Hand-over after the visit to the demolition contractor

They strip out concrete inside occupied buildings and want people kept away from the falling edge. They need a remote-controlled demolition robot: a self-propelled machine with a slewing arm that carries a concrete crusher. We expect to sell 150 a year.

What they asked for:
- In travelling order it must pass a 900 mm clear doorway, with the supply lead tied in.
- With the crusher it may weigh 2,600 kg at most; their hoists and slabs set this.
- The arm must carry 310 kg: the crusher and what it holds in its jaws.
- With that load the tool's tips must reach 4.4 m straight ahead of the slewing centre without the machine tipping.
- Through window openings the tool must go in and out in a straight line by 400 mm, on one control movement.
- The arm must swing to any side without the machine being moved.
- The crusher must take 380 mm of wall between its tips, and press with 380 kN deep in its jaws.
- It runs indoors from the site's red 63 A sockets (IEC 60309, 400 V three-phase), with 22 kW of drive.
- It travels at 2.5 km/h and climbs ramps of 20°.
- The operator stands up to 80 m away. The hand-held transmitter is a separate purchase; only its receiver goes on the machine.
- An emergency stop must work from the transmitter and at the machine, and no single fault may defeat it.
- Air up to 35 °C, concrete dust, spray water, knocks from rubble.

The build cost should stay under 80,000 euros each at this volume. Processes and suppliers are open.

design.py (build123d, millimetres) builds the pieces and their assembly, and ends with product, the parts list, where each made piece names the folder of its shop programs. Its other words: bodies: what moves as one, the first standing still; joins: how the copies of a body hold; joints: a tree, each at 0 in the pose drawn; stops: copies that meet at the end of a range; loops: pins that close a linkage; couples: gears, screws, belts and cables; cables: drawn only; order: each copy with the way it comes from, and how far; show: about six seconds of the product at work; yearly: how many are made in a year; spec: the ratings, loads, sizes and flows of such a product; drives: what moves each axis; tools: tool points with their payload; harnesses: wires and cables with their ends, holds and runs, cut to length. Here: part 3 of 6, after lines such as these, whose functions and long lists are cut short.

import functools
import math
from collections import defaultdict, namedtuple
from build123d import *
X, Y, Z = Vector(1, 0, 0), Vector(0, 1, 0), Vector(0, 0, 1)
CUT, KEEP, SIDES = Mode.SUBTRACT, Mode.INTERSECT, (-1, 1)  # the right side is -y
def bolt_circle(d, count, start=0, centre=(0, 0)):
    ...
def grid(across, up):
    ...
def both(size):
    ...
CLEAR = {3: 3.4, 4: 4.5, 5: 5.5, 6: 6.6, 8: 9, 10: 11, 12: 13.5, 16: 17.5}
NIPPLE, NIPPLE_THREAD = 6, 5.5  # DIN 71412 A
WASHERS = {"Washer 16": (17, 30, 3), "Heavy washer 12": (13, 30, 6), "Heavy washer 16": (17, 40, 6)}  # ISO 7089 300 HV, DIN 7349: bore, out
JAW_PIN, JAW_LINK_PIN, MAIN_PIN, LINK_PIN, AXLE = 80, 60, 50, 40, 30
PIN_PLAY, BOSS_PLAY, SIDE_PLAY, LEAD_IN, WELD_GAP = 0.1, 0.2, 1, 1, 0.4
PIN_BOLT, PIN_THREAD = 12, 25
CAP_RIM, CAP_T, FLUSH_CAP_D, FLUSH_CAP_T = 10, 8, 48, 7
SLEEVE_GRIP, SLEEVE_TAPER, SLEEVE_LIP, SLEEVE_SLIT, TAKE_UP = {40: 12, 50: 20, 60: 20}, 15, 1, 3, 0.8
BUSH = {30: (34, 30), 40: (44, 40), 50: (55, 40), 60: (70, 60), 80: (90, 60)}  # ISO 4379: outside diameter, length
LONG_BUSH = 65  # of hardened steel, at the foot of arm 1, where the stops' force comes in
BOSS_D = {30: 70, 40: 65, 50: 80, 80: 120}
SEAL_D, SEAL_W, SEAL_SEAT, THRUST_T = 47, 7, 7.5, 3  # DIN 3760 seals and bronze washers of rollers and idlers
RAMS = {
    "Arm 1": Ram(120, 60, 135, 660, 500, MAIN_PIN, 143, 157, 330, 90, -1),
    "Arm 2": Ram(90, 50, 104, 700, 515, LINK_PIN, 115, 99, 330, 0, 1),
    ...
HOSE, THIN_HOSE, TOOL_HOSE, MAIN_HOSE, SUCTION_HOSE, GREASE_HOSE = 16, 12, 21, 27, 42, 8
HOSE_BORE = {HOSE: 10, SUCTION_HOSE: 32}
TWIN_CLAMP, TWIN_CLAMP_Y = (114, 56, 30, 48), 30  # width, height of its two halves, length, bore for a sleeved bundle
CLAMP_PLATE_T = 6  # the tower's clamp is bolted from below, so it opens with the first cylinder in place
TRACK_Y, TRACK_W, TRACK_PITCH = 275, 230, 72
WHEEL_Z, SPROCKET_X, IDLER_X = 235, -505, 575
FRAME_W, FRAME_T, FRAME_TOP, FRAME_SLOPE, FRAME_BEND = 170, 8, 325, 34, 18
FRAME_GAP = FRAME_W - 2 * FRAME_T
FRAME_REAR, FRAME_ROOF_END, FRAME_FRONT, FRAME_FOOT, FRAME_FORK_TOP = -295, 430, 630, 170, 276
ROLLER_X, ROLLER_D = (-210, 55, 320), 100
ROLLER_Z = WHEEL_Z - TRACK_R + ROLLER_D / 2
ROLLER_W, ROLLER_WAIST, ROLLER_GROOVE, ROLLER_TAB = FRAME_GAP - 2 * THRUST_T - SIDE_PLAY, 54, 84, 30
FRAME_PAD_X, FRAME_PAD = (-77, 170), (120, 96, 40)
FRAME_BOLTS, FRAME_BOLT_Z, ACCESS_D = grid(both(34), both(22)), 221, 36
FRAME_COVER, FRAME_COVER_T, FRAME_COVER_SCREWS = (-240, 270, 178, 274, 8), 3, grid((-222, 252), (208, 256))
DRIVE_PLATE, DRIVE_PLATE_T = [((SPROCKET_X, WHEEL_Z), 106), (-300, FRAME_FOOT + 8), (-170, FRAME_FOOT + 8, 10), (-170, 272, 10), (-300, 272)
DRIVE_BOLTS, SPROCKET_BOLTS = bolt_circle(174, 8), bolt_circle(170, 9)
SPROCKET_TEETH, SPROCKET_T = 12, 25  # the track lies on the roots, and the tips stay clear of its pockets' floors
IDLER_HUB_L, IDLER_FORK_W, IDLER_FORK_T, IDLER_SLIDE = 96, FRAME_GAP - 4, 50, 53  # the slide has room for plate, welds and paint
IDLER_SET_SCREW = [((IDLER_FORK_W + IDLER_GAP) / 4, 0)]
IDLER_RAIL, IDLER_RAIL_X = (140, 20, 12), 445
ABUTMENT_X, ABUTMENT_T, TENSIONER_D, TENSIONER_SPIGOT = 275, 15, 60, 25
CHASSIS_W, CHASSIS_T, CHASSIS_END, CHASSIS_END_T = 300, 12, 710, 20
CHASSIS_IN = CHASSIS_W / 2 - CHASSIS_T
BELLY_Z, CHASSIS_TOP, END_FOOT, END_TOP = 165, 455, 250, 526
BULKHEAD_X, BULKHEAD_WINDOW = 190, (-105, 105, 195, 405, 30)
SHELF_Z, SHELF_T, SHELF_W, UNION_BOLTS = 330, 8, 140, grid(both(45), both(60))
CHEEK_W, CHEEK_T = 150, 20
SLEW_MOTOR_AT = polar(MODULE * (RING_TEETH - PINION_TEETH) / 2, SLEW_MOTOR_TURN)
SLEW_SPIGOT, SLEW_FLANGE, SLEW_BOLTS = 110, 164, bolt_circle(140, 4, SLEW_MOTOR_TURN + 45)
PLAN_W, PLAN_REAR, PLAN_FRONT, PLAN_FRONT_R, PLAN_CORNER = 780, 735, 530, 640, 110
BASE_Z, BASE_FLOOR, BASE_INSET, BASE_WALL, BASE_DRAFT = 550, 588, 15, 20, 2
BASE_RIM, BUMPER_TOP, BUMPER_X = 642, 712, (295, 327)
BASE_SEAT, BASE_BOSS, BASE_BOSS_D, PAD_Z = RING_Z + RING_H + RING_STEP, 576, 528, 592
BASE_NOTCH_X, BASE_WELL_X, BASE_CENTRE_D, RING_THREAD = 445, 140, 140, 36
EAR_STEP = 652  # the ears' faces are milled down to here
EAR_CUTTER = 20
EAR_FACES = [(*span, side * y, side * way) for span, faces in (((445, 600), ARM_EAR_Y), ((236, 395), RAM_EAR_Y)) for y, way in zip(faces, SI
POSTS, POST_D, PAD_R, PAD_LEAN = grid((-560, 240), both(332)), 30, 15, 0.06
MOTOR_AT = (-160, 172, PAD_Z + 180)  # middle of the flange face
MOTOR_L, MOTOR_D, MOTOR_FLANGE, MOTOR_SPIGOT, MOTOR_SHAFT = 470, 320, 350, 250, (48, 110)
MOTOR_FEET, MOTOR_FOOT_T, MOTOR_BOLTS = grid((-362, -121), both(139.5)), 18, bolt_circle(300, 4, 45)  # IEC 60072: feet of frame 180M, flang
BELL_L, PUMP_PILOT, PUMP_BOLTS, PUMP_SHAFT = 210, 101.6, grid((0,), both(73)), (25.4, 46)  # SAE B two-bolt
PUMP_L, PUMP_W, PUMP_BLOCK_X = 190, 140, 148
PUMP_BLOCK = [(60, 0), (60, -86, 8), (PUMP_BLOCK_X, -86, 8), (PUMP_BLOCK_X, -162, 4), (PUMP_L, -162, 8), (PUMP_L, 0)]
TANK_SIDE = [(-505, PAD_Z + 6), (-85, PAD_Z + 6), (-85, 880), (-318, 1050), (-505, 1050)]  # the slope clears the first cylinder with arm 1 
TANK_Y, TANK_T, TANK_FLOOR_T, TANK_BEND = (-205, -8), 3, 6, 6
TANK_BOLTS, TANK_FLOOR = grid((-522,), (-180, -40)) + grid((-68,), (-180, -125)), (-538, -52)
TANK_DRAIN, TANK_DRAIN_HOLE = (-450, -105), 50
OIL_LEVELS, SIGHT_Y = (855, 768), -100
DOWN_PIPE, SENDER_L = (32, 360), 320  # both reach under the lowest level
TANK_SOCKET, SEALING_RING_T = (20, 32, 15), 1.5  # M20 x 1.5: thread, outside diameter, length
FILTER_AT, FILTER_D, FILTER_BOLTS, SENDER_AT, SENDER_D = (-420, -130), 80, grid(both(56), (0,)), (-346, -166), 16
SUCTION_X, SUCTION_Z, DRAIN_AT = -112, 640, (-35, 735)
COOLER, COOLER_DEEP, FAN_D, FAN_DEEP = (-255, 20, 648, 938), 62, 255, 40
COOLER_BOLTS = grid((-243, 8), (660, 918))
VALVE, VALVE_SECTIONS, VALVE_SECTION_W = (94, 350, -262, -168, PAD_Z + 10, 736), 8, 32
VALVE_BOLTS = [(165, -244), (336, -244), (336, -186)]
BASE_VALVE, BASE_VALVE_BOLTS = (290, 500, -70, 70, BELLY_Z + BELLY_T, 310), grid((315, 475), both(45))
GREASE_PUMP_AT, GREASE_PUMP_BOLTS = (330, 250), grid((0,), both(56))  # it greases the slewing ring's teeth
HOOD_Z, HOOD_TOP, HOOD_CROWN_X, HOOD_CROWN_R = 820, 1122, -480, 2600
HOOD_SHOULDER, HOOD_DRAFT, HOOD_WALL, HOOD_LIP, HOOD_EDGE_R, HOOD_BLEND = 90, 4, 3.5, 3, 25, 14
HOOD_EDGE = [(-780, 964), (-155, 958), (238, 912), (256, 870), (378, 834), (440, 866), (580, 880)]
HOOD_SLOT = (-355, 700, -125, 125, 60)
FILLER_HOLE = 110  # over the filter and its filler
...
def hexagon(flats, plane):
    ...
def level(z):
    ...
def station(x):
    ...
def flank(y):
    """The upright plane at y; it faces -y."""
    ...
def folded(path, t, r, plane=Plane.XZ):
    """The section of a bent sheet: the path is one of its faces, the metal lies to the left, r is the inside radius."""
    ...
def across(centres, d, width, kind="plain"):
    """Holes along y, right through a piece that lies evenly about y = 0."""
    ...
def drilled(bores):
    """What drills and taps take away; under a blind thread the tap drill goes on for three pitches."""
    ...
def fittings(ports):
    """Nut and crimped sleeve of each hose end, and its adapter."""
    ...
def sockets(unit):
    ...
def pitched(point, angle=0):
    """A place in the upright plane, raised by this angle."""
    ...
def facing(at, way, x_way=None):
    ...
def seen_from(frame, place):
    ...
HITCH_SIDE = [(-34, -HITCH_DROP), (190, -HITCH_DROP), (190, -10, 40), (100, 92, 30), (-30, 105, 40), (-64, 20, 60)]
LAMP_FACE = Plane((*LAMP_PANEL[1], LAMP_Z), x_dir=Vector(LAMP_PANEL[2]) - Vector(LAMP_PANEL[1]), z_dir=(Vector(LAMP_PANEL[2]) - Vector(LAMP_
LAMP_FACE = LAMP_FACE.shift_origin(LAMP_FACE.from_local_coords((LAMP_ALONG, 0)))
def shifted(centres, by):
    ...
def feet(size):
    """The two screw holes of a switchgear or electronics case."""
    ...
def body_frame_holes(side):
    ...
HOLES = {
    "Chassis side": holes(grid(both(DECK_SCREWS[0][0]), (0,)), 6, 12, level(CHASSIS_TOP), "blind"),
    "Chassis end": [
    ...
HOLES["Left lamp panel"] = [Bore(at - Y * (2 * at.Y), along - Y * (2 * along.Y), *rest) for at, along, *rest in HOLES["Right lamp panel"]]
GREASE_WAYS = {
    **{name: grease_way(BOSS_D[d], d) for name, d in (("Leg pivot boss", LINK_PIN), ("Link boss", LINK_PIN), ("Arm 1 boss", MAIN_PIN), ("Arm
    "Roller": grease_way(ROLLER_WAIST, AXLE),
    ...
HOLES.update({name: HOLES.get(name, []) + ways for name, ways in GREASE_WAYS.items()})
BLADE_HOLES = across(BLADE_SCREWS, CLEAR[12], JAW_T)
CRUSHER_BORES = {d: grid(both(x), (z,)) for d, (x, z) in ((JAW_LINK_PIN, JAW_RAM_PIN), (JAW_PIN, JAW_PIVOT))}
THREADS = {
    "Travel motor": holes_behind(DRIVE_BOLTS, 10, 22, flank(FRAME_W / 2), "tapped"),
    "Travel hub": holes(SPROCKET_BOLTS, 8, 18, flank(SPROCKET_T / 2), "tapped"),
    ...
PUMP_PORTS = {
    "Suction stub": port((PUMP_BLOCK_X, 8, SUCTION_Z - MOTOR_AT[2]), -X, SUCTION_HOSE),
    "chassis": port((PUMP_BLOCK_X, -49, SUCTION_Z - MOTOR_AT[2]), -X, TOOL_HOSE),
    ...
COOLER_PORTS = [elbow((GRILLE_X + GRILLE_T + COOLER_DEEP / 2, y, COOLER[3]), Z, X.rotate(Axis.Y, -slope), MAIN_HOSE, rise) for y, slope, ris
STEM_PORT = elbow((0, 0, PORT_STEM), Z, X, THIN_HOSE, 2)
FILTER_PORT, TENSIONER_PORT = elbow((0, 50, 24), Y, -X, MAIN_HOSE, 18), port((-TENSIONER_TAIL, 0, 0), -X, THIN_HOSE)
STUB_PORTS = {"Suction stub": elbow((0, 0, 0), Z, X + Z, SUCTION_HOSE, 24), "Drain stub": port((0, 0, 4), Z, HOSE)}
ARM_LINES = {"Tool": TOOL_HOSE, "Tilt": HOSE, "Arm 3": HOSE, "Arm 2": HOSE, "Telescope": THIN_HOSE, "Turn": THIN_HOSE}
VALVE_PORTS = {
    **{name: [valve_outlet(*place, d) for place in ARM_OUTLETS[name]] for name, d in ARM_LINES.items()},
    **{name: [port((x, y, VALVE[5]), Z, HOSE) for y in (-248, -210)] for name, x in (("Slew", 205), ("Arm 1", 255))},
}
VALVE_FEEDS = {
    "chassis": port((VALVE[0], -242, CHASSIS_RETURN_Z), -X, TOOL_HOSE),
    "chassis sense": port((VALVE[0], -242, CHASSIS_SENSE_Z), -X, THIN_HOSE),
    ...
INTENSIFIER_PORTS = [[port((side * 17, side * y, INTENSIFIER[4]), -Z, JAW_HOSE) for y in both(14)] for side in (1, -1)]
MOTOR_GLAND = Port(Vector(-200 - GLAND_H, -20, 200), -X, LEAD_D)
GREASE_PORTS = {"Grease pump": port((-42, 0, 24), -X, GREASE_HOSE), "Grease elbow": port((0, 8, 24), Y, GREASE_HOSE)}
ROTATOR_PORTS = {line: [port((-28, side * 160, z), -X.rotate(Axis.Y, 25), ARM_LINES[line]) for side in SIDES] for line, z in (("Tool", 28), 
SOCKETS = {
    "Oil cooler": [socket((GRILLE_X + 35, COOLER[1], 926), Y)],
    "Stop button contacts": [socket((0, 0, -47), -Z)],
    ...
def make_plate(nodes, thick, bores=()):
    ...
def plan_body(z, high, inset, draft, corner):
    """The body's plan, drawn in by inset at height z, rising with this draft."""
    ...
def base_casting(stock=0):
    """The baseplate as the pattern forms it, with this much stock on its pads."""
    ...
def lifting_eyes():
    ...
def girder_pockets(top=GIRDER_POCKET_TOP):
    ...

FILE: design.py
def make_baseplate():
    with BuildPart() as base:
        add(base_casting())
        add(lifting_eyes() + girder_pockets(), mode=CUT)
        for x0, x1, y, way in EAR_FACES:
            extrude(outline([((x, y + way * EAR_CUTTER / 2), EAR_CUTTER / 2) for x in (x0, x1)], level(EAR_STEP)), BUMPER_TOP - BASE_Z, mode=CUT)
        extrude(circles([SLEW_MOTOR_AT], SLEW_SPIGOT, level(BASE_Z)) + disc(BASE_CENTRE_D, level(BASE_Z)), BASE_BOSS - BASE_Z, mode=CUT)
        add(drilled(HOLES["Baseplate"]), mode=CUT)
    return base.part


# Power unit

def make_motor():
    r, foot = MOTOR_D / 2, PAD_Z - MOTOR_AT[2]
    with BuildPart() as motor:
        section = [(-MOTOR_L, 0), (5, 0), (5, MOTOR_SPIGOT / 2), (0, MOTOR_SPIGOT / 2), (0, MOTOR_FLANGE / 2), (-20, MOTOR_FLANGE / 2), (-20, r - 38), (88 - MOTOR_L, r - 38), (88 - MOTOR_L, r - 15), (-MOTOR_L, r - 15, 36)]
        revolve(outline(section), Axis.X)
        extrude([Rot(18 * k, 0, 0) * rect(r - 42, r, -2.5, 2.5, 0, station(-45)) for k in range(20)], 140 - MOTOR_L)  # fins
        extrude([outline([((x, y), 17), ((x, 2 * y), 17)], level(0)) for x, y in MOTOR_FEET], r, both=True, mode=CUT)  # room for a socket over each foot
        for side in SIDES:
            leg = [(60, foot), (160, foot), (160, foot + MOTOR_FOOT_T), (84, foot + MOTOR_FOOT_T), (84, -70), (60, -70)]
            extrude(outline([(side * y, z) for y, z in leg], station(-100)), -278)
        extrude(rect(-200, -50, -80, 60, 12, level(r - 66)), 136)  # terminal box
        extrude(disc(MOTOR_GLAND.d + 14, Plane(MOTOR_GLAND.at, z_dir=X)), GLAND_H)
        extrude(disc(180.4, station(-60)), -260, mode=CUT)
        extrude(disc(55.1, station(5)), -400, mode=CUT)
        extrude(circles(MOTOR_FEET, 14.5, level(foot)), MOTOR_FOOT_T, mode=CUT)
        extrude(circles(MOTOR_BOLTS, 18.5, station(0)), -20, mode=CUT)
    return motor.part


def keyed_shaft(d, key, plane):
    with BuildSketch(plane) as shaft:
        Circle(d / 2)
        with Locations((0, d / 2)):
            Rectangle(key, key / 2)
    return shaft.sketch


def make_rotor():
    with BuildPart() as rotor:
        extrude(disc(179, station(-61)), -258)
        extrude(disc(55, station(0)), -390)
        extrude(keyed_shaft(MOTOR_SHAFT[0], 14, station(0)), MOTOR_SHAFT[1])
    return rotor.part


def make_coupling():
    with BuildPart() as coupling:
        revolve(outline([(52, 0), (BELL_L - 14, 0), (BELL_L - 14, 40), (140, 40), (140, 48), (95, 48), (95, 42), (52, 42)]), Axis.X)
        extrude(keyed_shaft(MOTOR_SHAFT[0] + 0.04, 14.1, station(0)), MOTOR_SHAFT[1], mode=CUT)
        extrude(keyed_shaft(PUMP_SHAFT[0] + 0.04, 6.45, station(BELL_L)), -PUMP_SHAFT[1], mode=CUT)
    return coupling.part


def make_bell_housing():
    spigot, pilot = MOTOR_SPIGOT / 2 + 0.05, PUMP_PILOT / 2 + 0.05
    with BuildPart() as bell:
        revolve(outline([(0, spigot), (12, spigot), (BELL_L - 22, 62), (BELL_L - 22, pilot), (BELL_L, pilot), (BELL_L, 88), (BELL_L - 50, 88), (30, 131), (30, MOTOR_FLANGE / 2), (0, MOTOR_FLANGE / 2)]), Axis.X)
        add(drilled(THREADS["Bell housing"]), mode=CUT)
    return bell.part


def make_pump():
    with BuildPart() as pump:
        extrude(disc(PUMP_PILOT, station(0)), -9)
        extrude(outline([(PUMP_BOLTS[0], 15), ((0, 0), 62), (PUMP_BOLTS[1], 15), ((0, 0), 62)], station(0)), 14)
        extrude(rect(*both(PUMP_W / 2), -58, 58, 24, station(14)), PUMP_L - 14)
        extrude(outline(PUMP_BLOCK, flank(40)), PUMP_W / 2 + 40)  # port block
        extrude(rect(20, 66, 40, 92, 6, station(90)), 90)  # regulator
        add(fittings(PUMP_PORTS.values()))
        extrude(circles(PUMP_BOLTS, CLEAR[12], station(0)), 14, mode=CUT)
        extrude(disc(30.1, station(-9)), 120, mode=CUT)
        extrude(disc(81, station(39.9)), 60.2, mode=CUT)
    return pump.part


def make_pump_shaft():
    with BuildPart() as shaft:
        extrude(disc(30, station(-9)), 119)
        extrude(disc(80, station(40)), 60)  # cylinder block
        extrude(keyed_shaft(PUMP_SHAFT[0], 6.35, station(0)), -PUMP_SHAFT[1])
    return shaft.part


def sight_seats():
    """On the tank's front, where the hood's slot shows them."""
    return [Plane((TANK_SIDE[1][0], SIGHT_Y, z), x_dir=Y, z_dir=X) for z in OIL_LEVELS]


def make_tank_shell():
    with BuildPart() as shell:
        extrude(folded(TANK_SIDE[1:] + TANK_SIDE[:1], TANK_T, TANK_BEND, flank(TANK_Y[1] - TANK_T)), TANK_Y[1] - TANK_Y[0] - 2 * TANK_T)
        roof = level(TANK_SIDE[-1][1])
        extrude(circles([FILTER_AT], FILTER_D + 2, roof) + circles([SENDER_AT], SENDER_D + 4, roof), -TANK_T, mode=CUT)
        for seat in sight_seats():
            extrude(disc(TANK_SOCKET[0], seat), -TANK_T, mode=CUT)
        extrude(circles([DRAIN_AT], HOSE_BORE[HOSE], station(TANK_SIDE[1][0])), -TANK_T, mode=CUT)
    return shell.part


def make_tank_side():
    with BuildPart() as side:
        extrude(outline(TANK_SIDE[:2] + [(*corner, TANK_BEND + TANK_T) for corner in TANK_SIDE[2:]]), TANK_T / 2, both=True)
    return side.part


def make_tank_inner_side():
    with BuildPart() as side:
        add(make_tank_side())
        extrude(circles([(SUCTION_X, SUCTION_Z)], HOSE_BORE[SUCTION_HOSE]), TANK_T, both=True, mode=CUT)
    return side.part


def make_tank_floor():
    with BuildPart() as floor:
        extrude(rect(*TANK_FLOOR, *TANK_Y, 10, level(0)), TANK_FLOOR_T)
        extrude(circles(TANK_BOLTS, CLEAR[10], level(0)) + circles([TANK_DRAIN], TANK_SOCKET[0], level(0)), TANK_FLOOR_T, mode=CUT)
    return floor.part


def make_stub(name):
    with BuildPart() as stub:
        add(fittings([STUB_PORTS[name]]))
    return stub.part


def make_drain_plug():
    with BuildPart() as plug:
        revolve(outline([(0, -14), (TANK_SOCKET[0] / 2, -14), (TANK_SOCKET[0] / 2, 0), (12.5, 0), (12.5, 4), (0, 4)]))
        extrude(hexagon(10, level(4)), -7.5, mode=CUT)
    return plug.part


def make_sight_glass():
    with BuildPart() as glass:
        extrude(hexagon(27, level(0)), 8)
        extrude(disc(TANK_SOCKET[0], level(0)), -14)
        extrude(disc(18, level(8)), -2, mode=CUT)
    return glass.part


def make_filter_flange():
    with BuildPart() as flange:
        extrude(rect(-75, 94, -58, 58, 20, level(0)), 12)
        extrude(disc(FILTER_D + 2, level(0)), 12, mode=CUT)
        add(drilled(HOLES["Filter flange"]), mode=CUT)
    return flange.part


def make_filter():
    with BuildPart() as filter_:
        revolve(outline([(0, -230), (FILTER_D / 2, -230, 12), (FILTER_D / 2, 40, 4), (0, 40)]))
        extrude(outline([(FILTER_BOLTS[0], 12), ((0, 0), 48), (FILTER_BOLTS[1], 12), ((0, 0), 48)], level(0)), 10)
        extrude(rect(-18, 18, 0, 50, 3, level(8)), 32)
        extrude(disc(DOWN_PIPE[0], level(0)), -DOWN_PIPE[1])
        add(fittings([FILTER_PORT]))
        extrude(circles(FILTER_BOLTS, CLEAR[8], level(0)), 10, mode=CUT)
    return filter_.part


def make_oil_sender():
    with BuildPart() as sender:
        extrude(hexagon(24, level(0)), 24)
        extrude(disc(SENDER_D, level(0)), -12)
        extrude(disc(10, level(0)), -SENDER_L)
        add(sockets("Oil sender"))
    return sender.part


def make_cooler():
    y0, y1, z0, z1 = COOLER
    middle = [((y0 + y1) / 2, (z0 + z1) / 2)]
    back = station(GRILLE_X + GRILLE_T)
    with BuildPart() as cooler:
        extrude(rect(*COOLER, 6, back), COOLER_DEEP)
        extrude([rect(y0 + 20, y1 - 20, z - 5, z + 5, 0, back) for z in GRILLE_ROWS], COOLER_DEEP, mode=CUT)  # air ways
        extrude(circles(middle, FAN_D, back.offset(COOLER_DEEP)), FAN_DEEP)
        extrude(circles(bolt_circle(162, 6, 0, middle[0]), 78, back.offset(COOLER_DEEP)), FAN_DEEP, mode=CUT)
        add(fittings(COOLER_PORTS))
        add(sockets("Oil cooler"))
        add(drilled(THREADS["Oil cooler"]), mode=CUT)
    return cooler.part


def make_tower_valve():
    x0, x1, y0, y1, z0, z1 = VALVE
    with BuildPart() as valve:
        extrude(rect(x0, x1, y0, y1, 4, level(z0)), z1 - z0)
        extrude(circles(VALVE_BOLTS, 2 * PAD_R, level(PAD_Z)), z0 - PAD_Z)
        extrude(circles(grid([x0 + VALVE_SECTION_W * (k + 0.5) for k in range(VALVE_SECTIONS)], (z1 - 18, z1 - 48)), 27, flank(y0)), 42)  # coils
        add(fittings([p for ports in VALVE_PORTS.values() for p in ports] + list(VALVE_FEEDS.values())))
        add(sockets("Tower valve block"))
        extrude(circles(VALVE_BOLTS, CLEAR[10], level(PAD_Z)), z1 - PAD_Z, mode=CUT)
    return valve.part


def make_grease_pump():
    with BuildPart() as pump:
        extrude(rect(-44, 44, -68, 68, 10, level(0)), 8)
        extrude(rect(-42, 42, -42, 42, 12, level(0)), 90)
        revolve(outline([(0, 90), (38, 90), (38, 205), (41, 205), (41, 220, 6), (0, 220)]))
        add(fittings([GREASE_PORTS["Grease pump"]]))
        add(sockets("Grease pump"))
        extrude(circles(GREASE_PUMP_BOLTS, CLEAR[8], level(0)), 8, mode=CUT)
    return pump.part


# Electrics

def make_cabinet():
    wide, high, deep = CABINET
    x, y = wide / 2, high / 2
    with BuildPart() as cabinet:
        extrude(folded([(-y, deep), (-y, 0), (y, 0), (y, deep)], CABINET_T, CABINET_BEND, station(0)), x, both=True)
        extrude(rect(*both(x + CABINET_FOOT[0]), deep - CABINET_FOOT[1], deep, 6, flank(-y)), -CABINET_T)
        extrude(circles(CABINET_BOLTS, CLEAR[8], flank(-y)), -CABINET_T, mode=CUT)
        add(drilled(HOLES["Cabinet"]), mode=CUT)
    return cabinet.part


def make_cabinet_wall(side):
    y, deep = CABINET[1] / 2 - CABINET_T, CABINET[2]
    with BuildPart() as wall:
        extrude(outline([(-y, CABINET_T, CABINET_BEND), (y, CABINET_T, CABINET_BEND), (y, deep), (-y, deep)], station(0)), CABINET_T / 2, both=True)
        extrude(circles([at for end, *at in CABINET_GLANDS.values() if end == side], GLAND_HOLE, station(0)), CABINET_T, both=True, mode=CUT)
        extrude(circles([VENTS[side][1]], VENT_HOLE, station(0)), CABINET_T, both=True, mode=CUT)
        add(drilled(HOLES["Rear cabinet wall" if side < 0 else "Front cabinet wall"]), mode=CUT)
    return wall.part


def make_vent(side):
    """A louvred hood over a filter mat; the mat and the fan's wheel aren't drawn."""
    deep = VENTS[side][2]
    with BuildPart() as vent:
        extrude(rect(*both(VENT_FLANGE / 2), *both(VENT_FLANGE / 2), 6, level(0)), DEVICE_FOOT[1])
        extrude(rect(*both(VENT_W / 2), *both(VENT_W / 2), 14, level(0)), deep)
        extrude(disc(VENT_HOLE, level(0)), deep - 3, mode=CUT)
        extrude([rect(*both(30), y - 3, y + 3, 2, level(deep)) for y in range(-27, 28, 9)], -3, mode=CUT)
        if side > 0:
            extrude(disc(32, level(0)), deep - 3)  # motor
        extrude(circles(VENT_SCREWS, CLEAR[4], level(0)), DEVICE_FOOT[1], mode=CUT)
    return vent.part


def make_heat_mat():
    with BuildPart() as mat:
        extrude(rect(*both(CABINET[0] / 2), *both(CABINET[1] / 2 - CABINET_T - CABINET_BEND), 6, level(0)), HEAT_MAT_T)
        extrude(circles(shifted(BOARD_HOLES, BOARD_AT), 8, level(0)), HEAT_MAT_T, mode=CUT)
    return mat.part


def cabinet_mouth(wider=0):
    wide, high, corner = CABINET_MOUTH
    return rect(*both(wide / 2 + wider), *both(high / 2 + wider), corner + wider, level(0))


def make_cabinet_rim():
    with BuildPart() as rim:
        extrude(rect(*both(LID_W / 2), *both(CABINET[1] / 2), 6, level(0)), CABINET_T)
        extrude(cabinet_mouth(), CABINET_T, mode=CUT)
    return rim.part


def make_lid_gasket():
    with BuildPart() as gasket:
        extrude(cabinet_mouth(GASKET_W), GASKET_T)
        extrude(cabinet_mouth(), GASKET_T, mode=CUT)
    return gasket.part


def make_tab(name, size, thick):
    with BuildPart() as tab:
        extrude(rect(*both(size / 2), *both(size / 2), 0, level(0)), thick)
        add(drilled(HOLES[name]), mode=CUT)
    return tab.part


def make_cabinet_lid():
    with BuildPart() as lid:
        extrude(rect(*both(LID_W / 2), *both(CABINET[1] / 2 - 1), 6, level(0)), LID_T)
        extrude(circles(LID_SCREWS, CLEAR[6], level(0)) + circles([DEVICES["Main switch"][0]], 2 * SWITCH_SHAFT, level(0)), LID_T, mode=CUT)
        add(drilled(HOLES["Cabinet lid"]), mode=CUT)
    return lid.part


def make_device(name):
    wide, high, deep = size = {**DEVICES, **MODULES}[name][1]
    with BuildPart() as device:
        extrude(rect(*both(wide / 2), *both(high / 2), 3, level(0)), deep - 14)
        extrude(rect(*both(wide / 2 - 3), *both(high / 2 - 14), 3, level(0)), deep)
        extrude(rect(*both(12), *both(high / 2 + DEVICE_FOOT[0]), 4, level(0)), DEVICE_FOOT[1])
        extrude(circles(feet(size), CLEAR[4], level(0)), DEVICE_FOOT[1], mode=CUT)
        if name in SOCKETS:
            add(sockets(name))
        if name == "Main switch":  # its square shaft reaches the handle on the lid
            extrude(rect(*both(SWITCH_SHAFT / 2), *both(SWITCH_SHAFT / 2), 0, level(0)), LID_Z + 6)
    return device.part


def make_switch_handle():
    with BuildPart() as handle:
        extrude(rect(*both(33), *both(33), 6, level(0)), DEVICE_FOOT[1])
        extrude(disc(40, level(0)), HANDLE_H - 20)
        extrude(rect(-6, 6, *both(27), 4, level(HANDLE_H)), -22)
        extrude(circles([(16, HANDLE_H - 8)], 8, station(0)), 6, both=True, mode=CUT)  # for a padlock
        extrude(rect(*both(SWITCH_SHAFT / 2 + 1), *both(SWITCH_SHAFT / 2 + 1), 0, level(0)), 8, mode=CUT)
        extrude(circles(HANDLE_SCREWS, CLEAR[4], level(0)), DEVICE_FOOT[1], mode=CUT)
    return handle.part


def make_control_board():
    with BuildPart() as board:
        extrude(rect(*both(BOARD[0] / 2), *both(BOARD[1] / 2), 0, level(0)), BOARD[2])
        extrude(circles(BOARD_HOLES, 3.2, level(0)), BOARD[2], mode=CUT)
    return board.part


def make_stop_button():
    with BuildPart() as button:
        revolve(outline([(0, -13), (11, -13), (11, 0), (14.75, 0), (14.75, 11, 1), (9, 11), (9, 20), (20, 20, 1.5), (20, 39, 9), (0, 39)]))
    return button.part


def make_stop_contacts():
    with BuildPart() as contacts:
        extrude(disc(29, level(-GRILLE_T)), GRILLE_T - 19)
        extrude(rect(-19, 19, -10, 10, 1, level(-19)), -28)
        add(sockets("Stop button contacts"))
        extrude(disc(22, level(0)), -13.5, mode=CUT)
    return contacts.part


def make_lamp():
    r = LAMP_D / 2
    with BuildPart() as lamp:
        revolve(outline([(0, -48), (r - 12, -48), (r, -20), (r, 0), (r + 4, 0), (r + 4, 9, 3), (r - 4, 9), (r - 4, 4), (0, 4)]))
        extrude(outline([(at, 9) for at in LAMP_SCREWS], level(0)), 4)
        add(sockets("Work lamp"))
        extrude(circles(LAMP_SCREWS, CLEAR[4], level(0)), 4, mode=CUT)
    return lamp.part


def make_lamp_lens():
    with BuildPart() as lens:
        extrude(disc(LAMP_D - 8, level(4)), 4)
        extrude(circles(bolt_circle(44, 6) + [(0, 0)], 17, level(8)), 2, taper=40)
    return lens.part


def make_plug_part(section, ribs):
    count, r, top, long = ribs
    with BuildPart() as part:
        revolve(outline(section))
        extrude(circles(bolt_circle(2 * r - 2, count, 180 / count), 6, level(top)), -long)
    return part.part


# Covers

@functools.cache
def hood_skin(wall=0):
    """The hood's crowned outside, or the face that lies this far under it."""
    rise, r = HOOD_TOP - HOOD_Z + 10, HOOD_CROWN_R - wall
    with BuildPart() as skin:
        add(plan_body(HOOD_Z - 60, rise + 60, wall - 60 * math.tan(math.radians(HOOD_DRAFT)), HOOD_DRAFT, PLAN_CORNER - wall))
        with Locations((HOOD_CROWN_X, 0, HOOD_TOP - HOOD_CROWN_R)):
            Sphere(r, rotation=(0, 90, 0), mode=KEEP)
        fillet(skin.faces().filter_by(GeomType.SPHERE)[0].edges(), HOOD_SHOULDER - wall)
        for (x, z), y in grid(HOOD_SEATS, both(HOOD_SEAT_Y)):
            floor = HOOD_SEAT_D / 2 + wall * math.tan(math.radians(22.5))
            revolve(Pos(x, y, z - wall) * outline([(0, 0), (floor, 0, 6 + wall), (floor + 60, 60), (0, 60)]), Axis((x, y, 0), Z), mode=CUT)
        dishes = [face for face in skin.faces().filter_by(GeomType.CONE) if face.bounding_box().diagonal < 5 * HOOD_SEAT_D and face.center().Z > BODY_FRAME_TOP]
        fillet([edge for face in dishes for edge in face.edges() if edge.geom_type not in (GeomType.LINE, GeomType.CIRCLE)], HOOD_BLEND - wall)
    return skin.part


def hood_deck(wall=0):
    """All that lies under the hood's lower edge, or up to this far over it."""
    rear, *corners, front = HOOD_EDGE
    side = outline([(rear[0], HOOD_Z - 70), (front[0], HOOD_Z - 70), front, *[(*corner, HOOD_EDGE_R) for corner in corners[::-1]], rear], flank(-PLAN_W * 0.55))
    return Solid.extrude(Face(side.outer_wire().offset_2d(wall)) if wall else side, Y * PLAN_W * 1.1)


def hood_rim():
    return plan_body(HOOD_Z, HOOD_TOP - HOOD_Z, -HOOD_LIP, 0, PLAN_CORNER + HOOD_LIP)


@functools.cache
def hood_form(wall=0):
    """The crown, blended into the flange round it."""
    skin, deck = hood_skin(wall), hood_deck(HOOD_WALL - wall)
    with BuildPart() as form:
        add([skin, deck])
        fillet(new_edges(skin, deck, combined=form.part).filter_by(lambda edge: edge.distance_to(deck) < 0.01 and deck.distance_to(edge @ 0.5) < 0.01), HOOD_BLEND + wall)
    return form.part


def make_hood():
    with BuildPart() as hood:
        add(hood_form())
        add(hood_rim(), mode=KEEP)
        add(hood_form(HOOD_WALL), mode=CUT)
        extrude(rect(*HOOD_SLOT, level(HOOD_Z)), HOOD_TOP, mode=CUT)
        add(drilled(HOLES["Hood"]), mode=CUT)
        extrude(circles([MAST_AT], MAST_HOLE, level(HOOD_Z)) + circles([FILTER_AT], FILLER_HOLE, level(HOOD_Z)), HOOD_TOP, mode=CUT)
    return hood.part


def filler_seat():
    """The plane of the filler hole's edge."""
    centre = Vector(HOOD_CROWN_X, 0, HOOD_TOP - HOOD_CROWN_R)
    aside = Vector(FILTER_AT) - X * HOOD_CROWN_X
    out = (aside + Z * math.sqrt(HOOD_CROWN_R**2 - aside.length**2)).normalized()
    return facing(centre + out * math.sqrt(HOOD_CROWN_R**2 - FILLER_HOLE**2 / 4), out)


def make_filler_cap():
    r, under = FILLER_HOLE / 2 - 0.2, -HOOD_WALL - 0.1
    with BuildPart() as cap:
        revolve(outline([(0, 0), (r - 4, 0), (r - 4, under - 4), (r - 1, under - 4), (r + 2, under), (r, under), (r, 0), (r + 7, 0), (r + 5, 3), (0, 3)]))
    return cap.part


@functools.cache
def cover_skin(wall=0):
    """The side cover's outside, lying on its rim, or the face that lies this far under it."""
    slope = math.tan(math.radians(COVER_DRAFT))
    mitre = wall * math.tan(math.radians(45 - COVER_DRAFT / 2))
    floor, top = COVER_WALL - wall, COVER_DEEP - wall

    def grown(nodes, by, z):
        return Face(outline(nodes, level(z)).outer_wire().offset_2d(by)) if by else outline(nodes, level(z))

    with BuildPart() as skin:
        extrude(grown(COVER, -COVER_LIP - mitre + 2 * slope, floor - 2), top - floor + 2, dir=Z, taper=COVER_DRAFT)
        extrude(grown(COVER_RECESS, mitre, floor), COVER_DEEP, dir=Z, taper=-COVER_DRAFT, mode=CUT)
        extrude(grown(COVER_PANEL, -mitre, floor), PANEL_H, dir=Z, taper=COVER_DRAFT)
        fillet(skin.edges().filter_by_position(Axis.Z, floor + PANEL_H - 0.1, top + 0.1), COVER_EDGE_R + COVER_WALL - wall)
    return skin.part


def make_side_cover(side):
    with BuildPart() as cover:
        extrude(outline(COVER, level(0)), COVER_WALL)
        add(cover_skin())
        add(cover_skin(COVER_WALL), mode=CUT)
        extrude(circles(COVER_SCREWS, CLEAR[8], level(0)), COVER_DEEP, mode=CUT)
        if side > 0:
            mirror(about=Plane.XZ, mode=Mode.REPLACE)
        else:
            extrude(circles([HANDLE_AT], HANDLE_HOLE, level(0)), COVER_DEEP, mode=CUT)
    return cover.part


def make_body_frame(side):
    with BuildPart() as frame:
        extrude(folded([(side * y, z) for y, z in BODY_FRAME_FOLD[::side]], BODY_FRAME_T, BODY_FRAME_BEND, station(0)), PLAN_REAR, both=True)
        extrude(outline(BODY_FRAME), PLAN_W, both=True, mode=KEEP)
        extrude(rect(*BODY_FRAME_VENT), PLAN_W, both=True, mode=CUT)
        extrude(rect(*BODY_FRAME_WINDOW) if side > 0 else rect(*BODY_FRAME_ARCH, level(BODY_FRAME_TOP)), PLAN_W, both=True, mode=CUT)
        extrude(circles([(x, side * HOOD_SEAT_Y) for x, _ in HOOD_SEATS], CLEAR[8], level(BODY_FRAME_TOP)), -BODY_FRAME_T, mode=CUT)
        extrude(circles([MAST_AT], CLEAR[PIN_BOLT], level(BODY_FRAME_TOP)), -BODY_FRAME_T, mode=CUT)
        extrude(circles(grid(TIE_X, [side * TIE_Y + y for y in TIE_HOLES]), TIE_HOLE_D, level(BODY_FRAME_TOP)), -BODY_FRAME_T, mode=CUT)
        add(drilled(body_frame_holes(side)), mode=CUT)
    return frame.part


def make_grille():
    (long, high), back = GRILLE_SLOT, station(GRILLE_X)
    with BuildPart() as grille:
        extrude(folded(GRILLE, GRILLE_T, GRILLE_BEND, level(GRILLE_Z[0])), GRILLE_Z[1] - GRILLE_Z[0])
        extrude([outline([((y + end, z), high / 2) for end in both((long - high) / 2)], back) for y, z in GRILLE_SLOTS], GRILLE_T, mode=CUT)
        extrude(circles(COOLER_BOLTS, CLEAR[8], back) + circles([STOP_AT], STOP_HOLE, back), GRILLE_T, mode=CUT)
        extrude(circles(GRILLE_SCREWS, CLEAR[8]), PLAN_W, both=True, mode=CUT)
        extrude(circles([LEAD_HOLE], LEAD_HOLE_D), PLAN_W, mode=CUT)
    return grille.part


def make_cover_washer():
    with BuildPart() as washer:
        revolve(rect(4, COVER_WASHER[0] / 2, 0, COVER_WASHER[1]))
    return washer.part


def make_tube_plug():
    bore = HOOP_D / 2 - HOOP_WALL
    with BuildPart() as plug:
        revolve(outline([(0, -4), (HOOP_D / 2, -4, 2), (HOOP_D / 2, 0), (bore + 0.04, 0), (bore + 0.04, 11), (bore - LEAD_IN, 14), (0, 14)]))
    return plug.part


def make_hoop():
    low, high = HOOP_Z
    with BuildPart() as hoop:
        with BuildLine(station(0)) as path:
            FilletPolyline((-HOOP_Y, low), (-HOOP_Y, high), (HOOP_Y, high), (HOOP_Y, low), radius=HOOP_BEND)
        with BuildSketch(Plane((0, -HOOP_Y, low))):
            Circle(HOOP_D / 2)
            Circle(HOOP_D / 2 - HOOP_WALL, mode=CUT)
        sweep(path=path.line)
    return hoop.part


def make_lamp_panel(side):
    with BuildPart() as panel:
        extrude(folded(LAMP_PANEL, LAMP_PANEL_T, LAMP_PANEL_BEND, level(LAMP_PANEL_Z[0])), LAMP_PANEL_Z[1] - LAMP_PANEL_Z[0])
        extrude(disc(LAMP_D + 1, LAMP_FACE), -LAMP_PANEL_T, mode=CUT)
        add(drilled(HOLES["Right lamp panel"]), mode=CUT)
        if side > 0:
            mirror(about=Plane.XZ, mode=Mode.REPLACE)
    return panel.part


def make_lead_arm():
    half = LEAD_ARM_W / 2
    with BuildPart() as arm:
        extrude(folded([(-half, LEAD_ARM_W), (-half, 0), (half, 0), (half, LEAD_ARM_W)], LEAD_ARM_T, 2 * LEAD_ARM_T, station(0)), PLAN_W, both=True)
        extrude(outline(LEAD_ARM), LEAD_ARM_W, both=True, mode=KEEP)
        extrude(circles(grid(LEAD_GLANDS, (0,)), GLAND_HOLE, level(0)) + disc(CLEAR[PIN_BOLT], level(0)), LEAD_ARM_T, mode=CUT)
    return arm.part


# Arms

def make_arm_1_side():
    with BuildPart() as side:
        extrude(outline(ARM_1_SIDE), ARM_1_T / 2, both=True)
        extrude(circles([(0, 0), (ARM_1_L, 0)], BOSS_D[MAIN_PIN] + WELD_GAP), ARM_1_T, both=True, mode=CUT)
        add(drilled(HOLES["Arm 1 side"]), mode=CUT)
    return side.part


def make_web(length, width, bores=()):
    with BuildPart() as web:
        extrude(rect(0, length, *both(width / 2), 0, level(0)), WEB_T / 2, both=True)
        for hole in drilled(bores):
            add(hole, mode=CUT)
    return web.part


def box_section(size, x):
    wide, high, wall, corner = size
    with BuildSketch(station(x)) as section:
        with Locations((0, TUBE_Z)):
            RectangleRounded(wide, high, corner)
            RectangleRounded(wide - 2 * wall, high - 2 * wall, corner - wall, mode=CUT)
    return section.sketch


def make_outer_tube():
    with BuildPart() as tube:
        extrude(box_section(OUTER_TUBE, OUTER_TUBE_X[0]), OUTER_TUBE_X[1] - OUTER_TUBE_X[0])
        add(drilled(HOLES["Outer tube"]), mode=CUT)
    return tube.part


def make_inner_tube():
    with BuildPart() as tube:
        extrude(box_section(INNER_TUBE, INNER_TUBE_X[0]), INNER_TUBE_X[1] - INNER_TUBE_X[0])
        add(drilled(HOLES["Inner tube"]), mode=CUT)
    return tube.part

def make_arm_2_cheek():
    with BuildPart() as cheek:
        extrude(outline(ARM_2_CHEEK), CHEEK_T / 2, both=True)
        extrude([rect(*slot) for slot in ARM_2_SLOTS], CHEEK_T, both=True, mode=CUT)
        add(drilled(HOLES["Arm 2 cheek"]), mode=CUT)
    return cheek.part


def make_arm_2_lug():
    with BuildPart() as lug:
        extrude(outline(ARM_2_LUG), CHEEK_T / 2, both=True)
        add(drilled(HOLES["Arm 2 lug"]), mode=CUT)
    return lug.part


def make_collar():
    with BuildPart() as collar:
        with BuildSketch(station(0)):
            RectangleRounded(*COLLAR)
            RectangleRounded(OUTER_TUBE[0] + WELD_GAP, OUTER_TUBE[1] + WELD_GAP, OUTER_TUBE[3], mode=CUT)
        extrude(amount=-COLLAR_T)
        add(drilled(HOLES["Collar"]), mode=CUT)
    return collar.part


def make_wiper(gap):
    with BuildPart() as wiper:
        with BuildSketch(station(0)):
            RectangleRounded(*COLLAR)
            RectangleRounded(INNER_TUBE[0] + 2 * gap, INNER_TUBE[1] + 2 * gap, INNER_TUBE[3] + gap, mode=CUT)
            with Locations(WIPER_SCREWS):
                Circle(CLEAR[6] / 2, mode=CUT)
        extrude(amount=WIPER_T)
    return wiper.part


def wear_strip():
    return rect(*both(PAD[0] / 2), *both(PAD[1] / 2), PAD[2], level(0))


def make_tail_pad():
    with BuildPart() as pad:
        extrude(wear_strip(), PAD_T)
        extrude(circles(PAD_HOLES, PAD_SPIGOT[0] + PAD_TIGHT, level(0)), -PAD_SPIGOT[1])
    return pad.part


def make_tail_shim():
    with BuildPart() as shim:
        extrude(wear_strip(), PAD_SHIM_T)
        extrude(circles(PAD_HOLES, PAD_SPIGOT[0] + 0.3, level(0)), PAD_SHIM_T, mode=CUT)
    return shim.part


def make_port_stem():
    (d, length), mouth = PORT_THREAD, STEM_PORT
    with BuildPart() as stem:
        revolve(outline([(0, -length), (d / 2, -length), (d / 2, 0), (9.5, 0), (9.5, PORT_STEM), (0, PORT_STEM)]))
        extrude(hexagon(22, level(PORT_STEM)), -11)
        add(fittings([mouth]))
    return stem.part


def make_mouth_pad(thick):
    """The tips of two screws stand half way into it as dowels; the middle hole brings the grease."""
    with BuildPart() as pad:
        extrude(wear_strip(), -thick)
        add(drilled(HOLES["Mouth pad"]), mode=CUT)
    return pad.part


def make_hose_saddle():
    half, (low, high) = OUTER_TUBE[0] / 2 + SADDLE_T, SADDLE_Z
    with BuildPart() as saddle:
        extrude(folded([(half, low), (half, high), (-half, high), (-half, low)], SADDLE_T, 2 * SADDLE_T, station(SADDLE_X)), SADDLE_L / 2, both=True)
        add(drilled(HOLES["Hose saddle"]), mode=CUT)
    return saddle.part


def make_hose_clamp(name):
    high, reach, long = HOSE_EYE
    with BuildPart() as clamp:
        extrude(rect(*both(high / 2), 0, reach, 4), long / 2, both=True)
        for line in CLAMPED[name]:
            extrude(circles([HOSE_SEATS[line]], ARM_LINES[line]), long, both=True, mode=CUT)
        extrude(circles(grid(both(HOSE_EYE_BOLTS[1][1]), (0,)), CLEAR[8], level(0)), reach, mode=CUT)
    return clamp.part


def make_twin_clamp():
    wide, high, long, bore = TWIN_CLAMP
    with BuildPart() as clamp:
        extrude(outline([(-wide / 2, 0, 4), (wide / 2, 0, 4), (wide / 2, high / 2), (-wide / 2, high / 2)], station(0)), long / 2, both=True)
        extrude(circles(grid(both(TWIN_CLAMP_Y), (high / 2,)), bore, station(0)), long, both=True, mode=CUT)
        extrude(disc(CLEAR[8], level(0)), high, mode=CUT)
    return clamp.part


def make_clamp_plate():
    wide, _, long, _ = TWIN_CLAMP
    with BuildPart() as plate:
        extrude(rect(*both(long / 2), *both(wide / 2), 3, level(0)), CLAMP_PLATE_T)
        add(drilled(THREADS["Clamp plate"]), mode=CUT)
    return plate.part


def make_cradle():
    with BuildPart() as cradle:
        extrude(outline(CRADLE), CHEEK_T / 2, both=True)
        add(drilled(HOLES["Cradle"]), mode=CUT)
    return cradle.part


def make_arm_3_side():
    with BuildPart() as side:
        extrude(outline(ARM_3_SIDE), ARM_3_T / 2, both=True)
        extrude(circles([(0, 0), (ARM_3_L, 0)], BOSS_D[MAIN_PIN] + WELD_GAP) + circles([LINK_PIVOT], BOSS_D[LINK_PIN] + WELD_GAP), ARM_3_T, both=True, mode=CUT)
        add(drilled(HOLES["Arm 3 side"]), mode=CUT)
    return side.part


def make_arm_3_lug():
    with BuildPart() as lug:
        extrude(outline(ARM_3_LUG), ARM_3_LUG_T / 2, both=True)
        add(drilled(HOLES["Arm 3 lug"]), mode=CUT)
    return lug.part


def make_curved_link():
    with BuildPart() as link:
        extrude(outline(CURVED_LINK), LINK_T / 2, both=True)
        add(drilled(HOLES["Curved link"]), mode=CUT)
    return link.part


def make_short_link_web():
    with BuildPart() as web:
        extrude(rect(BOSS_D[LINK_PIN] / 2, SHORT_LINK_L - BOSS_D[LINK_PIN] / 2, *both(SHORT_LINK_W / 2), 0, level(0)), SHORT_LINK_T / 2, both=True)
    return web.part


def make_hitch_side():
    with BuildPart() as side:
        extrude(outline(HITCH_SIDE), HITCH_T / 2, both=True)
        extrude([outline(HITCH_WINDOW), outline(HITCH_SLOT)], HITCH_T, both=True, mode=CUT)
        add(drilled(HOLES["Hitch side"]), mode=CUT)
    return side.part


def make_hitch_plate():
    with BuildPart() as plate:
        extrude(rect(*HITCH_PLATE, level(0)), -HITCH_T)
        add(drilled(HOLES["Hitch plate"]), mode=CUT)
    return plate.part


# Crusher

def make_rotator_housing():
    r = ROTATOR_D / 2
    with BuildPart() as housing:
        revolve(outline([(0, 0), (0, -26), (r - 20, -26), (r - 20, -ROTATOR_H[0]), (r, -ROTATOR_H[0]), (r, -12), (r - 16, 0)]))
        for side in SIDES:
            extrude(outline([(side * y, z) for y, z in ((r - 12, -24), (176, -24), (176, 46), (144, 46), (144, -4), (r - 12, -4))], station(-30)), 60)
        add(fittings([p for ports in ROTATOR_PORTS.values() for p in ports]))
        add(drilled(THREADS["Rotator housing"]), mode=CUT)
    return housing.part


def make_rotator_flange():
    r, high = ROTATOR_D / 2, ROTATOR_H[1]
    with BuildPart() as flange:
        revolve(outline([(0, 0), (r, 0, 3), (r, high - 1), (r - 20.05, high - 1), (r - 20.05, high + 7.9), (0, high + 7.9)]))
        extrude(rect(*MANIFOLD, level(0)), MANIFOLD_Z)
        extrude(circles(OIL_WAYS, OIL_WAY_D, level(0)), MANIFOLD_Z, mode=CUT)
        add(drilled(THREADS["Rotator flange"]), mode=CUT)
    return flange.part


def make_crusher_head():
    with BuildPart() as head:
        extrude(rect(*both(HEAD_L / 2), *both(CRUSHER_W / 2 - CRUSHER_T), 0, level(0)), -HEAD_T)
        extrude(rect(*(size + math.copysign(1, size) for size in MANIFOLD), level(0)), -HEAD_T, mode=CUT)
        add(drilled(HOLES["Crusher head"]), mode=CUT)
    return head.part


def make_crusher_side():
    with BuildPart() as side:
        extrude(outline(CRUSHER_SIDE), CRUSHER_T / 2, both=True)
        for d, centres in CRUSHER_BORES.items():
            extrude(circles(centres, d), CRUSHER_T, both=True, mode=CUT)
        extrude(outline(CRUSHER_WINDOW), CRUSHER_T, both=True, mode=CUT)
        add(drilled(HOLES["Crusher side"]), mode=CUT)
    return side.part


def make_doubler(name):
    nodes, d, centres, _ = DOUBLERS[name]
    return make_plate(nodes, DOUBLER_T, across(centres, d, DOUBLER_T) + HOLES[name])


def make_shield():
    with BuildPart() as shield:
        extrude(outline(SHIELD), SHIELD_T / 2, both=True)
    return shield.part


def make_keeper():
    with BuildPart() as keeper:
        extrude(outline(KEEPER, level(0)), CAP_T)
        extrude(disc(CLEAR[PIN_BOLT], level(0)) + circles([KEEPER_TAIL], CLEAR[10], level(0)), CAP_T, mode=CUT)
    return keeper.part


def jaw_blank():
    with BuildPart() as blank:
        extrude(outline(JAW), JAW_T / 2, both=True)
        extrude([outline(JAW_WINDOW), *disc(BUSH[JAW_PIN][0], Plane.XZ), *circles([JAW_ROD_PIN], BUSH[JAW_LINK_PIN][0])], JAW_T, both=True, mode=CUT)
    return blank.part


def make_jaw():
    with BuildPart() as jaw:
        add(jaw_blank())
        extrude(rect(*BLADE_SEAT, flank(-BLADE_PLAY)), JAW_T, mode=CUT)
        add(drilled(HOLES["Jaw"] + BLADE_HOLES), mode=CUT)
    return jaw.part


def make_blade():
    x0, _, z0, _ = BLADE
    relief = BLADE_T / math.tan(math.radians(BLADE_BEVEL))
    with BuildPart() as blade:
        extrude(rect(*BLADE, 0, level(0)), BLADE_T)
        extrude(outline([(x0, 0), (x0 + relief, BLADE_T), (x0, BLADE_T)]), -z0, both=True, mode=CUT)
        add(drilled(HOLES["Blade"]), mode=CUT)
    return blade.part


def make_intensifier():
    x0, x1, y0, y1, z0, z1 = INTENSIFIER
    with BuildPart() as intensifier:
        extrude(rect(x0, x1, y0, y1, 6, level(z0)), z1 - z0)
        extrude(rect(*MANIFOLD, level(z1)), -12)
        for y, out in ((y0, -Y), (y1, Y)):  # cartridges of the reducing and the relief valve
            seat = Plane((0, y, (z0 + z1) / 2), z_dir=out)
            extrude(hexagon(27, seat), 12)
            extrude(disc(20, seat), 36)
        extrude(circles(OIL_WAYS, O_RING[0] + 2 * O_RING[1], level(z1)), -O_RING_SEAT, mode=CUT)
        extrude(circles(OIL_WAYS, OIL_WAY_D, level(z1)), -20, mode=CUT)
        add(fittings([p for ports in INTENSIFIER_PORTS for p in ports]))
        extrude(circles(INTENSIFIER_BOLTS, CLEAR[10], level(z1)), -12, mode=CUT)
    return intensifier.part


# How it goes together

PLACES, BODIES, JOINS, GROUPS = defaultdict(list), defaultdict(list, chassis=[]), [], []
JOINTS, LOOPS, STOPS, COUPLES, DRIVES, RAM_FRAMES = [], [], [], [], [], {}


class Unit:
    """A sub-assembly. Places and ways are given in its frame, in the order in which it is built."""

    def __init__(self, name, body, frame=Location()):
        self.name, self.body, self.frame, self.steps = name, body, frame, []

    def point(self, at):
        return list((self.frame * Pos(at)).position)

    def way(self, way):
        return list(turned(self.frame, way))

    def copy(self, piece, place, body=None):
        PLACES[piece].append(self.frame * place)
        name = f"{piece}-{len(PLACES[piece])}"
        BODIES[body or self.body].append(name)
        return name

    def step(self, names, way, travel, then=None):
        """The way in, told from the place outward; then is a second move."""
        self.steps.append({"put": names, **({"path": [self.way(way * travel), self.way(then)]} if then else {"from": self.way(way), "travel": travel})})
        return names

    def put(self, piece, place=Location(), way=Z, travel=300, body=None, then=None, **joins):
        """One copy comes in from this way; joins name what it is welded, pressed or glued to."""
        name = self.copy(piece, place, body)
        JOINS.extend([name, other, kind] for kind, others in joins.items() for other in others)
        return self.step([name], way, travel, then)[0]

    def put_unit(self, parts, way, travel):
        """The parts of one bought unit come in together."""
        return self.step([self.copy(*part) for part in parts], way, travel)

    def screw(self, piece, centres, plane, way=1, then=None):
        """Screws whose heads bear on this plane, or on its back."""
        out = plane.z_dir * way
        places = [facing(plane.from_local_coords(tuple(centre)), out, plane.x_dir) for centre in centres]
        return self.step([self.copy(piece, place) for place in places], out, int(piece.rpartition("x")[2]) + 2, then)

    def washered(self, piece, washer, centres, plane, way=1, then=None):
        """The same, with a washer under each head."""
        out = plane.z_dir * way
        self.step([self.copy(washer, facing(plane.from_local_coords(tuple(centre)), out)) for centre in centres], out, 20, then)
        self.screw(piece, centres, plane.offset(way * WASHERS[washer][2]), way, then)

    def take(self, unit, way=Z, travel=400, then=None):
        GROUPS.append({"group": unit.name, "steps": unit.steps})
        self.step(["@" + unit.name], way, travel, then)

    def pair(self, piece, y, place=Location(), **joins):
        """A copy on each side."""
        return [self.put(piece, Pos(0, side * y, 0) * place, Y * side, 150, **joins) for side in SIDES]

    def within(self, frame, body=None):
        """The same order of assembly, seen from a place in this unit."""
        local = Unit(self.name, body or self.body, self.frame * frame)
        local.steps = self.steps
        return local

    def nipples(self, copy):
        """A grease nipple in each of this copy's grease ways."""
        local = self.within(self.frame.inverse() * place_of(copy))
        for at, along, *_ in GREASE_WAYS[copy.rpartition("-")[0]]:
            local.put("Grease nipple", facing(at, -along), -along, NIPPLE_THREAD + 2)

    def greased(self, d, at, width, boss, kind="Bush"):
        for side in SIDES:
            self.put(f"{kind} {d}", facing((at[0], side * width / 2, at[1]), Y * side), Y * side, LONG_BUSH + 10, press=[boss])
        self.nipples(boss)

    def shims(self, at, width, way):
        """They slide in beside a boss of this width before its pin does."""
        for side in SIDES:
            self.put("Fork shim", facing((at[0], side * (width / 2 + SHIM_PLAY), at[1]), Y * -side), way, 120)

    def sealed(self, width, hub):
        """Two greased bushes behind lip seals."""
        self.greased(AXLE, (0, 0), width - 2 * SEAL_SEAT, hub)
        for side in SIDES:
            self.put("Lip seal", facing(Y * side * (width / 2 + SEAL_W - SEAL_SEAT), Y * side), Y * side, 20, press=[hub])

    def pin(self, d, length, at, body=None, frame=Location(), turn=None, way=-1, necked=None, flush=False):
        """A pin along y, locked in the outer member: by its two sleeves, by keepers that lie at this turn, or by its neck."""
        local, expanding = self.within(frame, body), turn is None and not necked
        local.put(necked or f"Pin {d}x{length}", pitched(at) * Rot(-way * 90, 0, 0), Y * way, length + 30)
        for side in SIDES:
            face = Plane((at[0], side * length / 2, at[1]), x_dir=X.rotate(Axis.Y, -(turn or 0)), z_dir=Y * side)
            if expanding:
                local.put(f"Pin sleeve {d}", face.location, Y * side, 30)
                face = face.offset(TAKE_UP)
            local.put("Flush cap" if flush else f"Pin cap {d}" if turn is None else "Pin keeper", face.location, Y * side, 20)
            local.screw("Sunk screw M12x25" if flush else "Bolt M12x30" if expanding else "Bolt M12x25", [(0, 0)], face.offset(FLUSH_CAP_T if flush else CAP_T))
            if turn is not None:
                local.screw("Bolt M10x25", [KEEPER_TAIL], face.offset(CAP_T))


def place_of(copy):
    piece, _, count = copy.rpartition("-")
    return PLACES[piece][int(count) - 1]


def turned(frame, way):
    return (frame * Pos(way)).position - frame.position


def hinge(name, on, moves, place, axis=-Y, **more):
    JOINTS.append({"name": name, "type": "hinge", "on": on, "moves": moves, "at": list(place.position), "axis": list(turned(place, axis)), **more})


def drive(joint, by, rated, peak, speed):
    # Ratings are for the weaker way of working, at 200 and 250 bar; a cylinder's torque changes with its lever, and its brake is a load-holding valve
    DRIVES.append({"joint": joint, "by": by, "rated": rated, "peak": peak, "speed": speed, "brake": True})


def aimed(base, end):
    """The frame at base whose x points to end."""
    x, z = seen_from(base, end)
    return base * pitched((0, 0), math.degrees(math.atan2(z, x))), math.hypot(x, z)


def cylinder(unit, kind, name, on, base, moves, end, way, travel=300):
    """A cylinder between two pins: its barrel swings, its rod slides and closes the loop. The way in is given in its own frame."""
    ram, (frame, length) = RAMS[kind], aimed(base, end)
    barrel, rod, local = f"{name} barrel", f"{name} rod", unit.frame.inverse() * frame
    copies = unit.put_unit([(f"{kind} barrel", local, barrel), (f"{kind} rod", local * Pos(length, 0, 0), rod)], turned(local, way), travel)
    ends = [ram.closed - length, ram.closed + ram.stroke - length]
    hinge(f"{name} cylinder", on, barrel, frame)
    JOINTS.append({"name": f"{name} stroke", "type": "slide", "on": barrel, "moves": rod, "at": list(end.position), "axis": list(turned(frame, X)), "range": ends})
    LOOPS.append({"between": [rod, moves], "at": list(end.position), "axis": list(turned(frame, Y))})
    RAM_FRAMES[name] = frame, copies[0]
    return copies


ALONG_Y = Rot(90, 0, 0)
robot = Unit("robot", "chassis")


def build_chassis():
    box = Unit("chassis weldment", "chassis")
    belly = box.put("Belly plate")
    bulkheads = [box.put("Bulkhead", Pos(x, 0, 0), weld=[belly]) for x in both(BULKHEAD_X)]
    sides = box.pair("Chassis side", CHASSIS_IN + CHASSIS_T / 2, weld=[belly, *bulkheads])
    box.put("Union shelf", Pos(0, 0, SHELF_Z), weld=sides)
    for turn in (0, 180):
        box.put("Chassis end", Rot(0, 0, turn) * Pos(CHASSIS_END, 0, 0), weld=sides)
    box.put("Ring seat", Pos(0, 0, CHASSIS_TOP), weld=sides)
    for (side, plate), x in grid(zip(SIDES, sides), FRAME_PAD_X):
        box.put("Frame pad", Pos(x, side * (CHASSIS_W + FRAME_PAD[2]) / 2, FRAME_BOLT_Z), Y * side, weld=[plate])
    robot.take(box)
    robot.put("Chassis valve block", travel=400)
    robot.screw("Bolt M8x20", BASE_VALVE_BOLTS, level(BELLY_Z), -1)


def thrust_washers(unit, at, width, way):
    for side in SIDES:
        unit.put("Thrust washer", facing((at[0], side * width / 2, at[1]), Y * -side), way, 180)


def build_track(side, hand):
    frame, out = Pos(0, side * TRACK_Y, 0), Y * side
    into = Rot(0, 0, 90 + 90 * side)
    beam = Unit(f"{hand} track weldment", "chassis", frame)
    channel_ = beam.put(f"{hand.title()} track frame")
    beam.put("Drive plate", Pos(out * -((FRAME_W + DRIVE_PLATE_T) / 2)), -out, weld=[channel_])
    for x in (FRAME_REAR + ABUTMENT_T, ABUTMENT_X):  # the rear one braces the drive plate
        beam.put("Abutment", Pos(x, 0, WHEEL_Z), -Z, weld=[channel_])
    for z, y in grid((IDLER_SLIDE + (IDLER_RAIL[2] - IDLER_FORK_T) / 2, -(IDLER_RAIL[2] + IDLER_FORK_T) / 2), both((FRAME_GAP - IDLER_RAIL[1]) / 2)):
        beam.put("Idler rail", Pos(IDLER_RAIL_X, y, WHEEL_Z + z), X, weld=[channel_])

    unit = Unit(f"{hand} track unit", "chassis", frame)
    unit.take(beam)
    unit.put("Track tensioner", Pos(ABUTMENT_X, 0, WHEEL_Z), X, 400)
    wheel = Unit(f"{hand} idler wheel", f"{hand} idler", frame * Pos(IDLER_X, 0, WHEEL_Z))
    idler = wheel.put("Idler", ALONG_Y)
    wheel.sealed(IDLER_HUB_L, wheel.put("Idler hub", ALONG_Y, -Y, 100, weld=[idler]))
    fork = Unit(f"{hand} idler fork", "chassis", wheel.frame)  # it slides on its rails, between the tensioner and the track's pull
    fork.put("Idler fork")
    fork.take(wheel, X)
    thrust_washers(fork, (0, 0), IDLER_HUB_L, X)
    fork.put("Idler axle", ALONG_Y, out, FRAME_W)
    fork.screw("Set screw M8x16", IDLER_SET_SCREW, station((AXLE - PIN_PLAY) / 2 + 16))
    unit.take(fork, X)
    hinge(f"{hand} idler", "chassis", f"{hand} idler", wheel.frame, Y)

    for k, x in enumerate(ROLLER_X, 1):
        roller = Unit(f"{hand} roller {k}", f"{hand} roller {k}", frame * Pos(x, 0, ROLLER_Z))
        roller.sealed(ROLLER_W, roller.put("Roller", ALONG_Y))
        unit.take(roller, -Z, 150)
        thrust_washers(unit, (x, ROLLER_Z), ROLLER_W, -Z)
        unit.pin(AXLE, FRAME_W, (x, ROLLER_Z), way=side, necked="Axle")
        hinge(roller.name, "chassis", roller.name, roller.frame, Y)

    hub = Unit(f"{hand} travel drive", f"{hand} sprocket", frame * Pos(SPROCKET_X, 0, WHEEL_Z) * into)
    motor = hub.put_unit([("Travel motor", Location(), "chassis"), ("Travel hub", Location())], Z, 100)
    sprocket = hub.put("Sprocket", way=-Y)
    hub.screw("Bolt M8x40", SPROCKET_BOLTS, flank(-SPROCKET_T / 2))
    unit.take(hub, out, 300)
    unit.screw("Bolt M10x40", shifted(DRIVE_BOLTS, (SPROCKET_X, WHEEL_Z)), flank(-side * (FRAME_W / 2 + DRIVE_PLATE_T)), side)
    hinge(f"{hand} track", "chassis", hub.body, hub.frame, Y * -side)
    drive(f"{hand} track", motor, 1200, 1500, 330)

    robot.take(unit, out)
    robot.screw("Bolt M16x40", [at for x in FRAME_PAD_X for at in shifted(FRAME_BOLTS, (x, FRAME_BOLT_Z))], flank(side * (TRACK_Y - FRAME_GAP / 2)), -side)
    robot.put("Frame cover", Pos(out * (TRACK_Y + (FRAME_W + FRAME_COVER_T) / 2)), out)
    robot.screw("Button screw M8x12", FRAME_COVER_SCREWS, flank(side * (TRACK_Y + FRAME_W / 2 + FRAME_COVER_T)), -side)
    track = robot.copy("Rubber track", frame * Pos((SPROCKET_X + IDLER_X) / 2, 0, WHEEL_Z))
    COUPLES.append({"follows": f"{hand} idler", "drive": f"{hand} track", "between": [idler, sprocket], "belt": track})
    return track
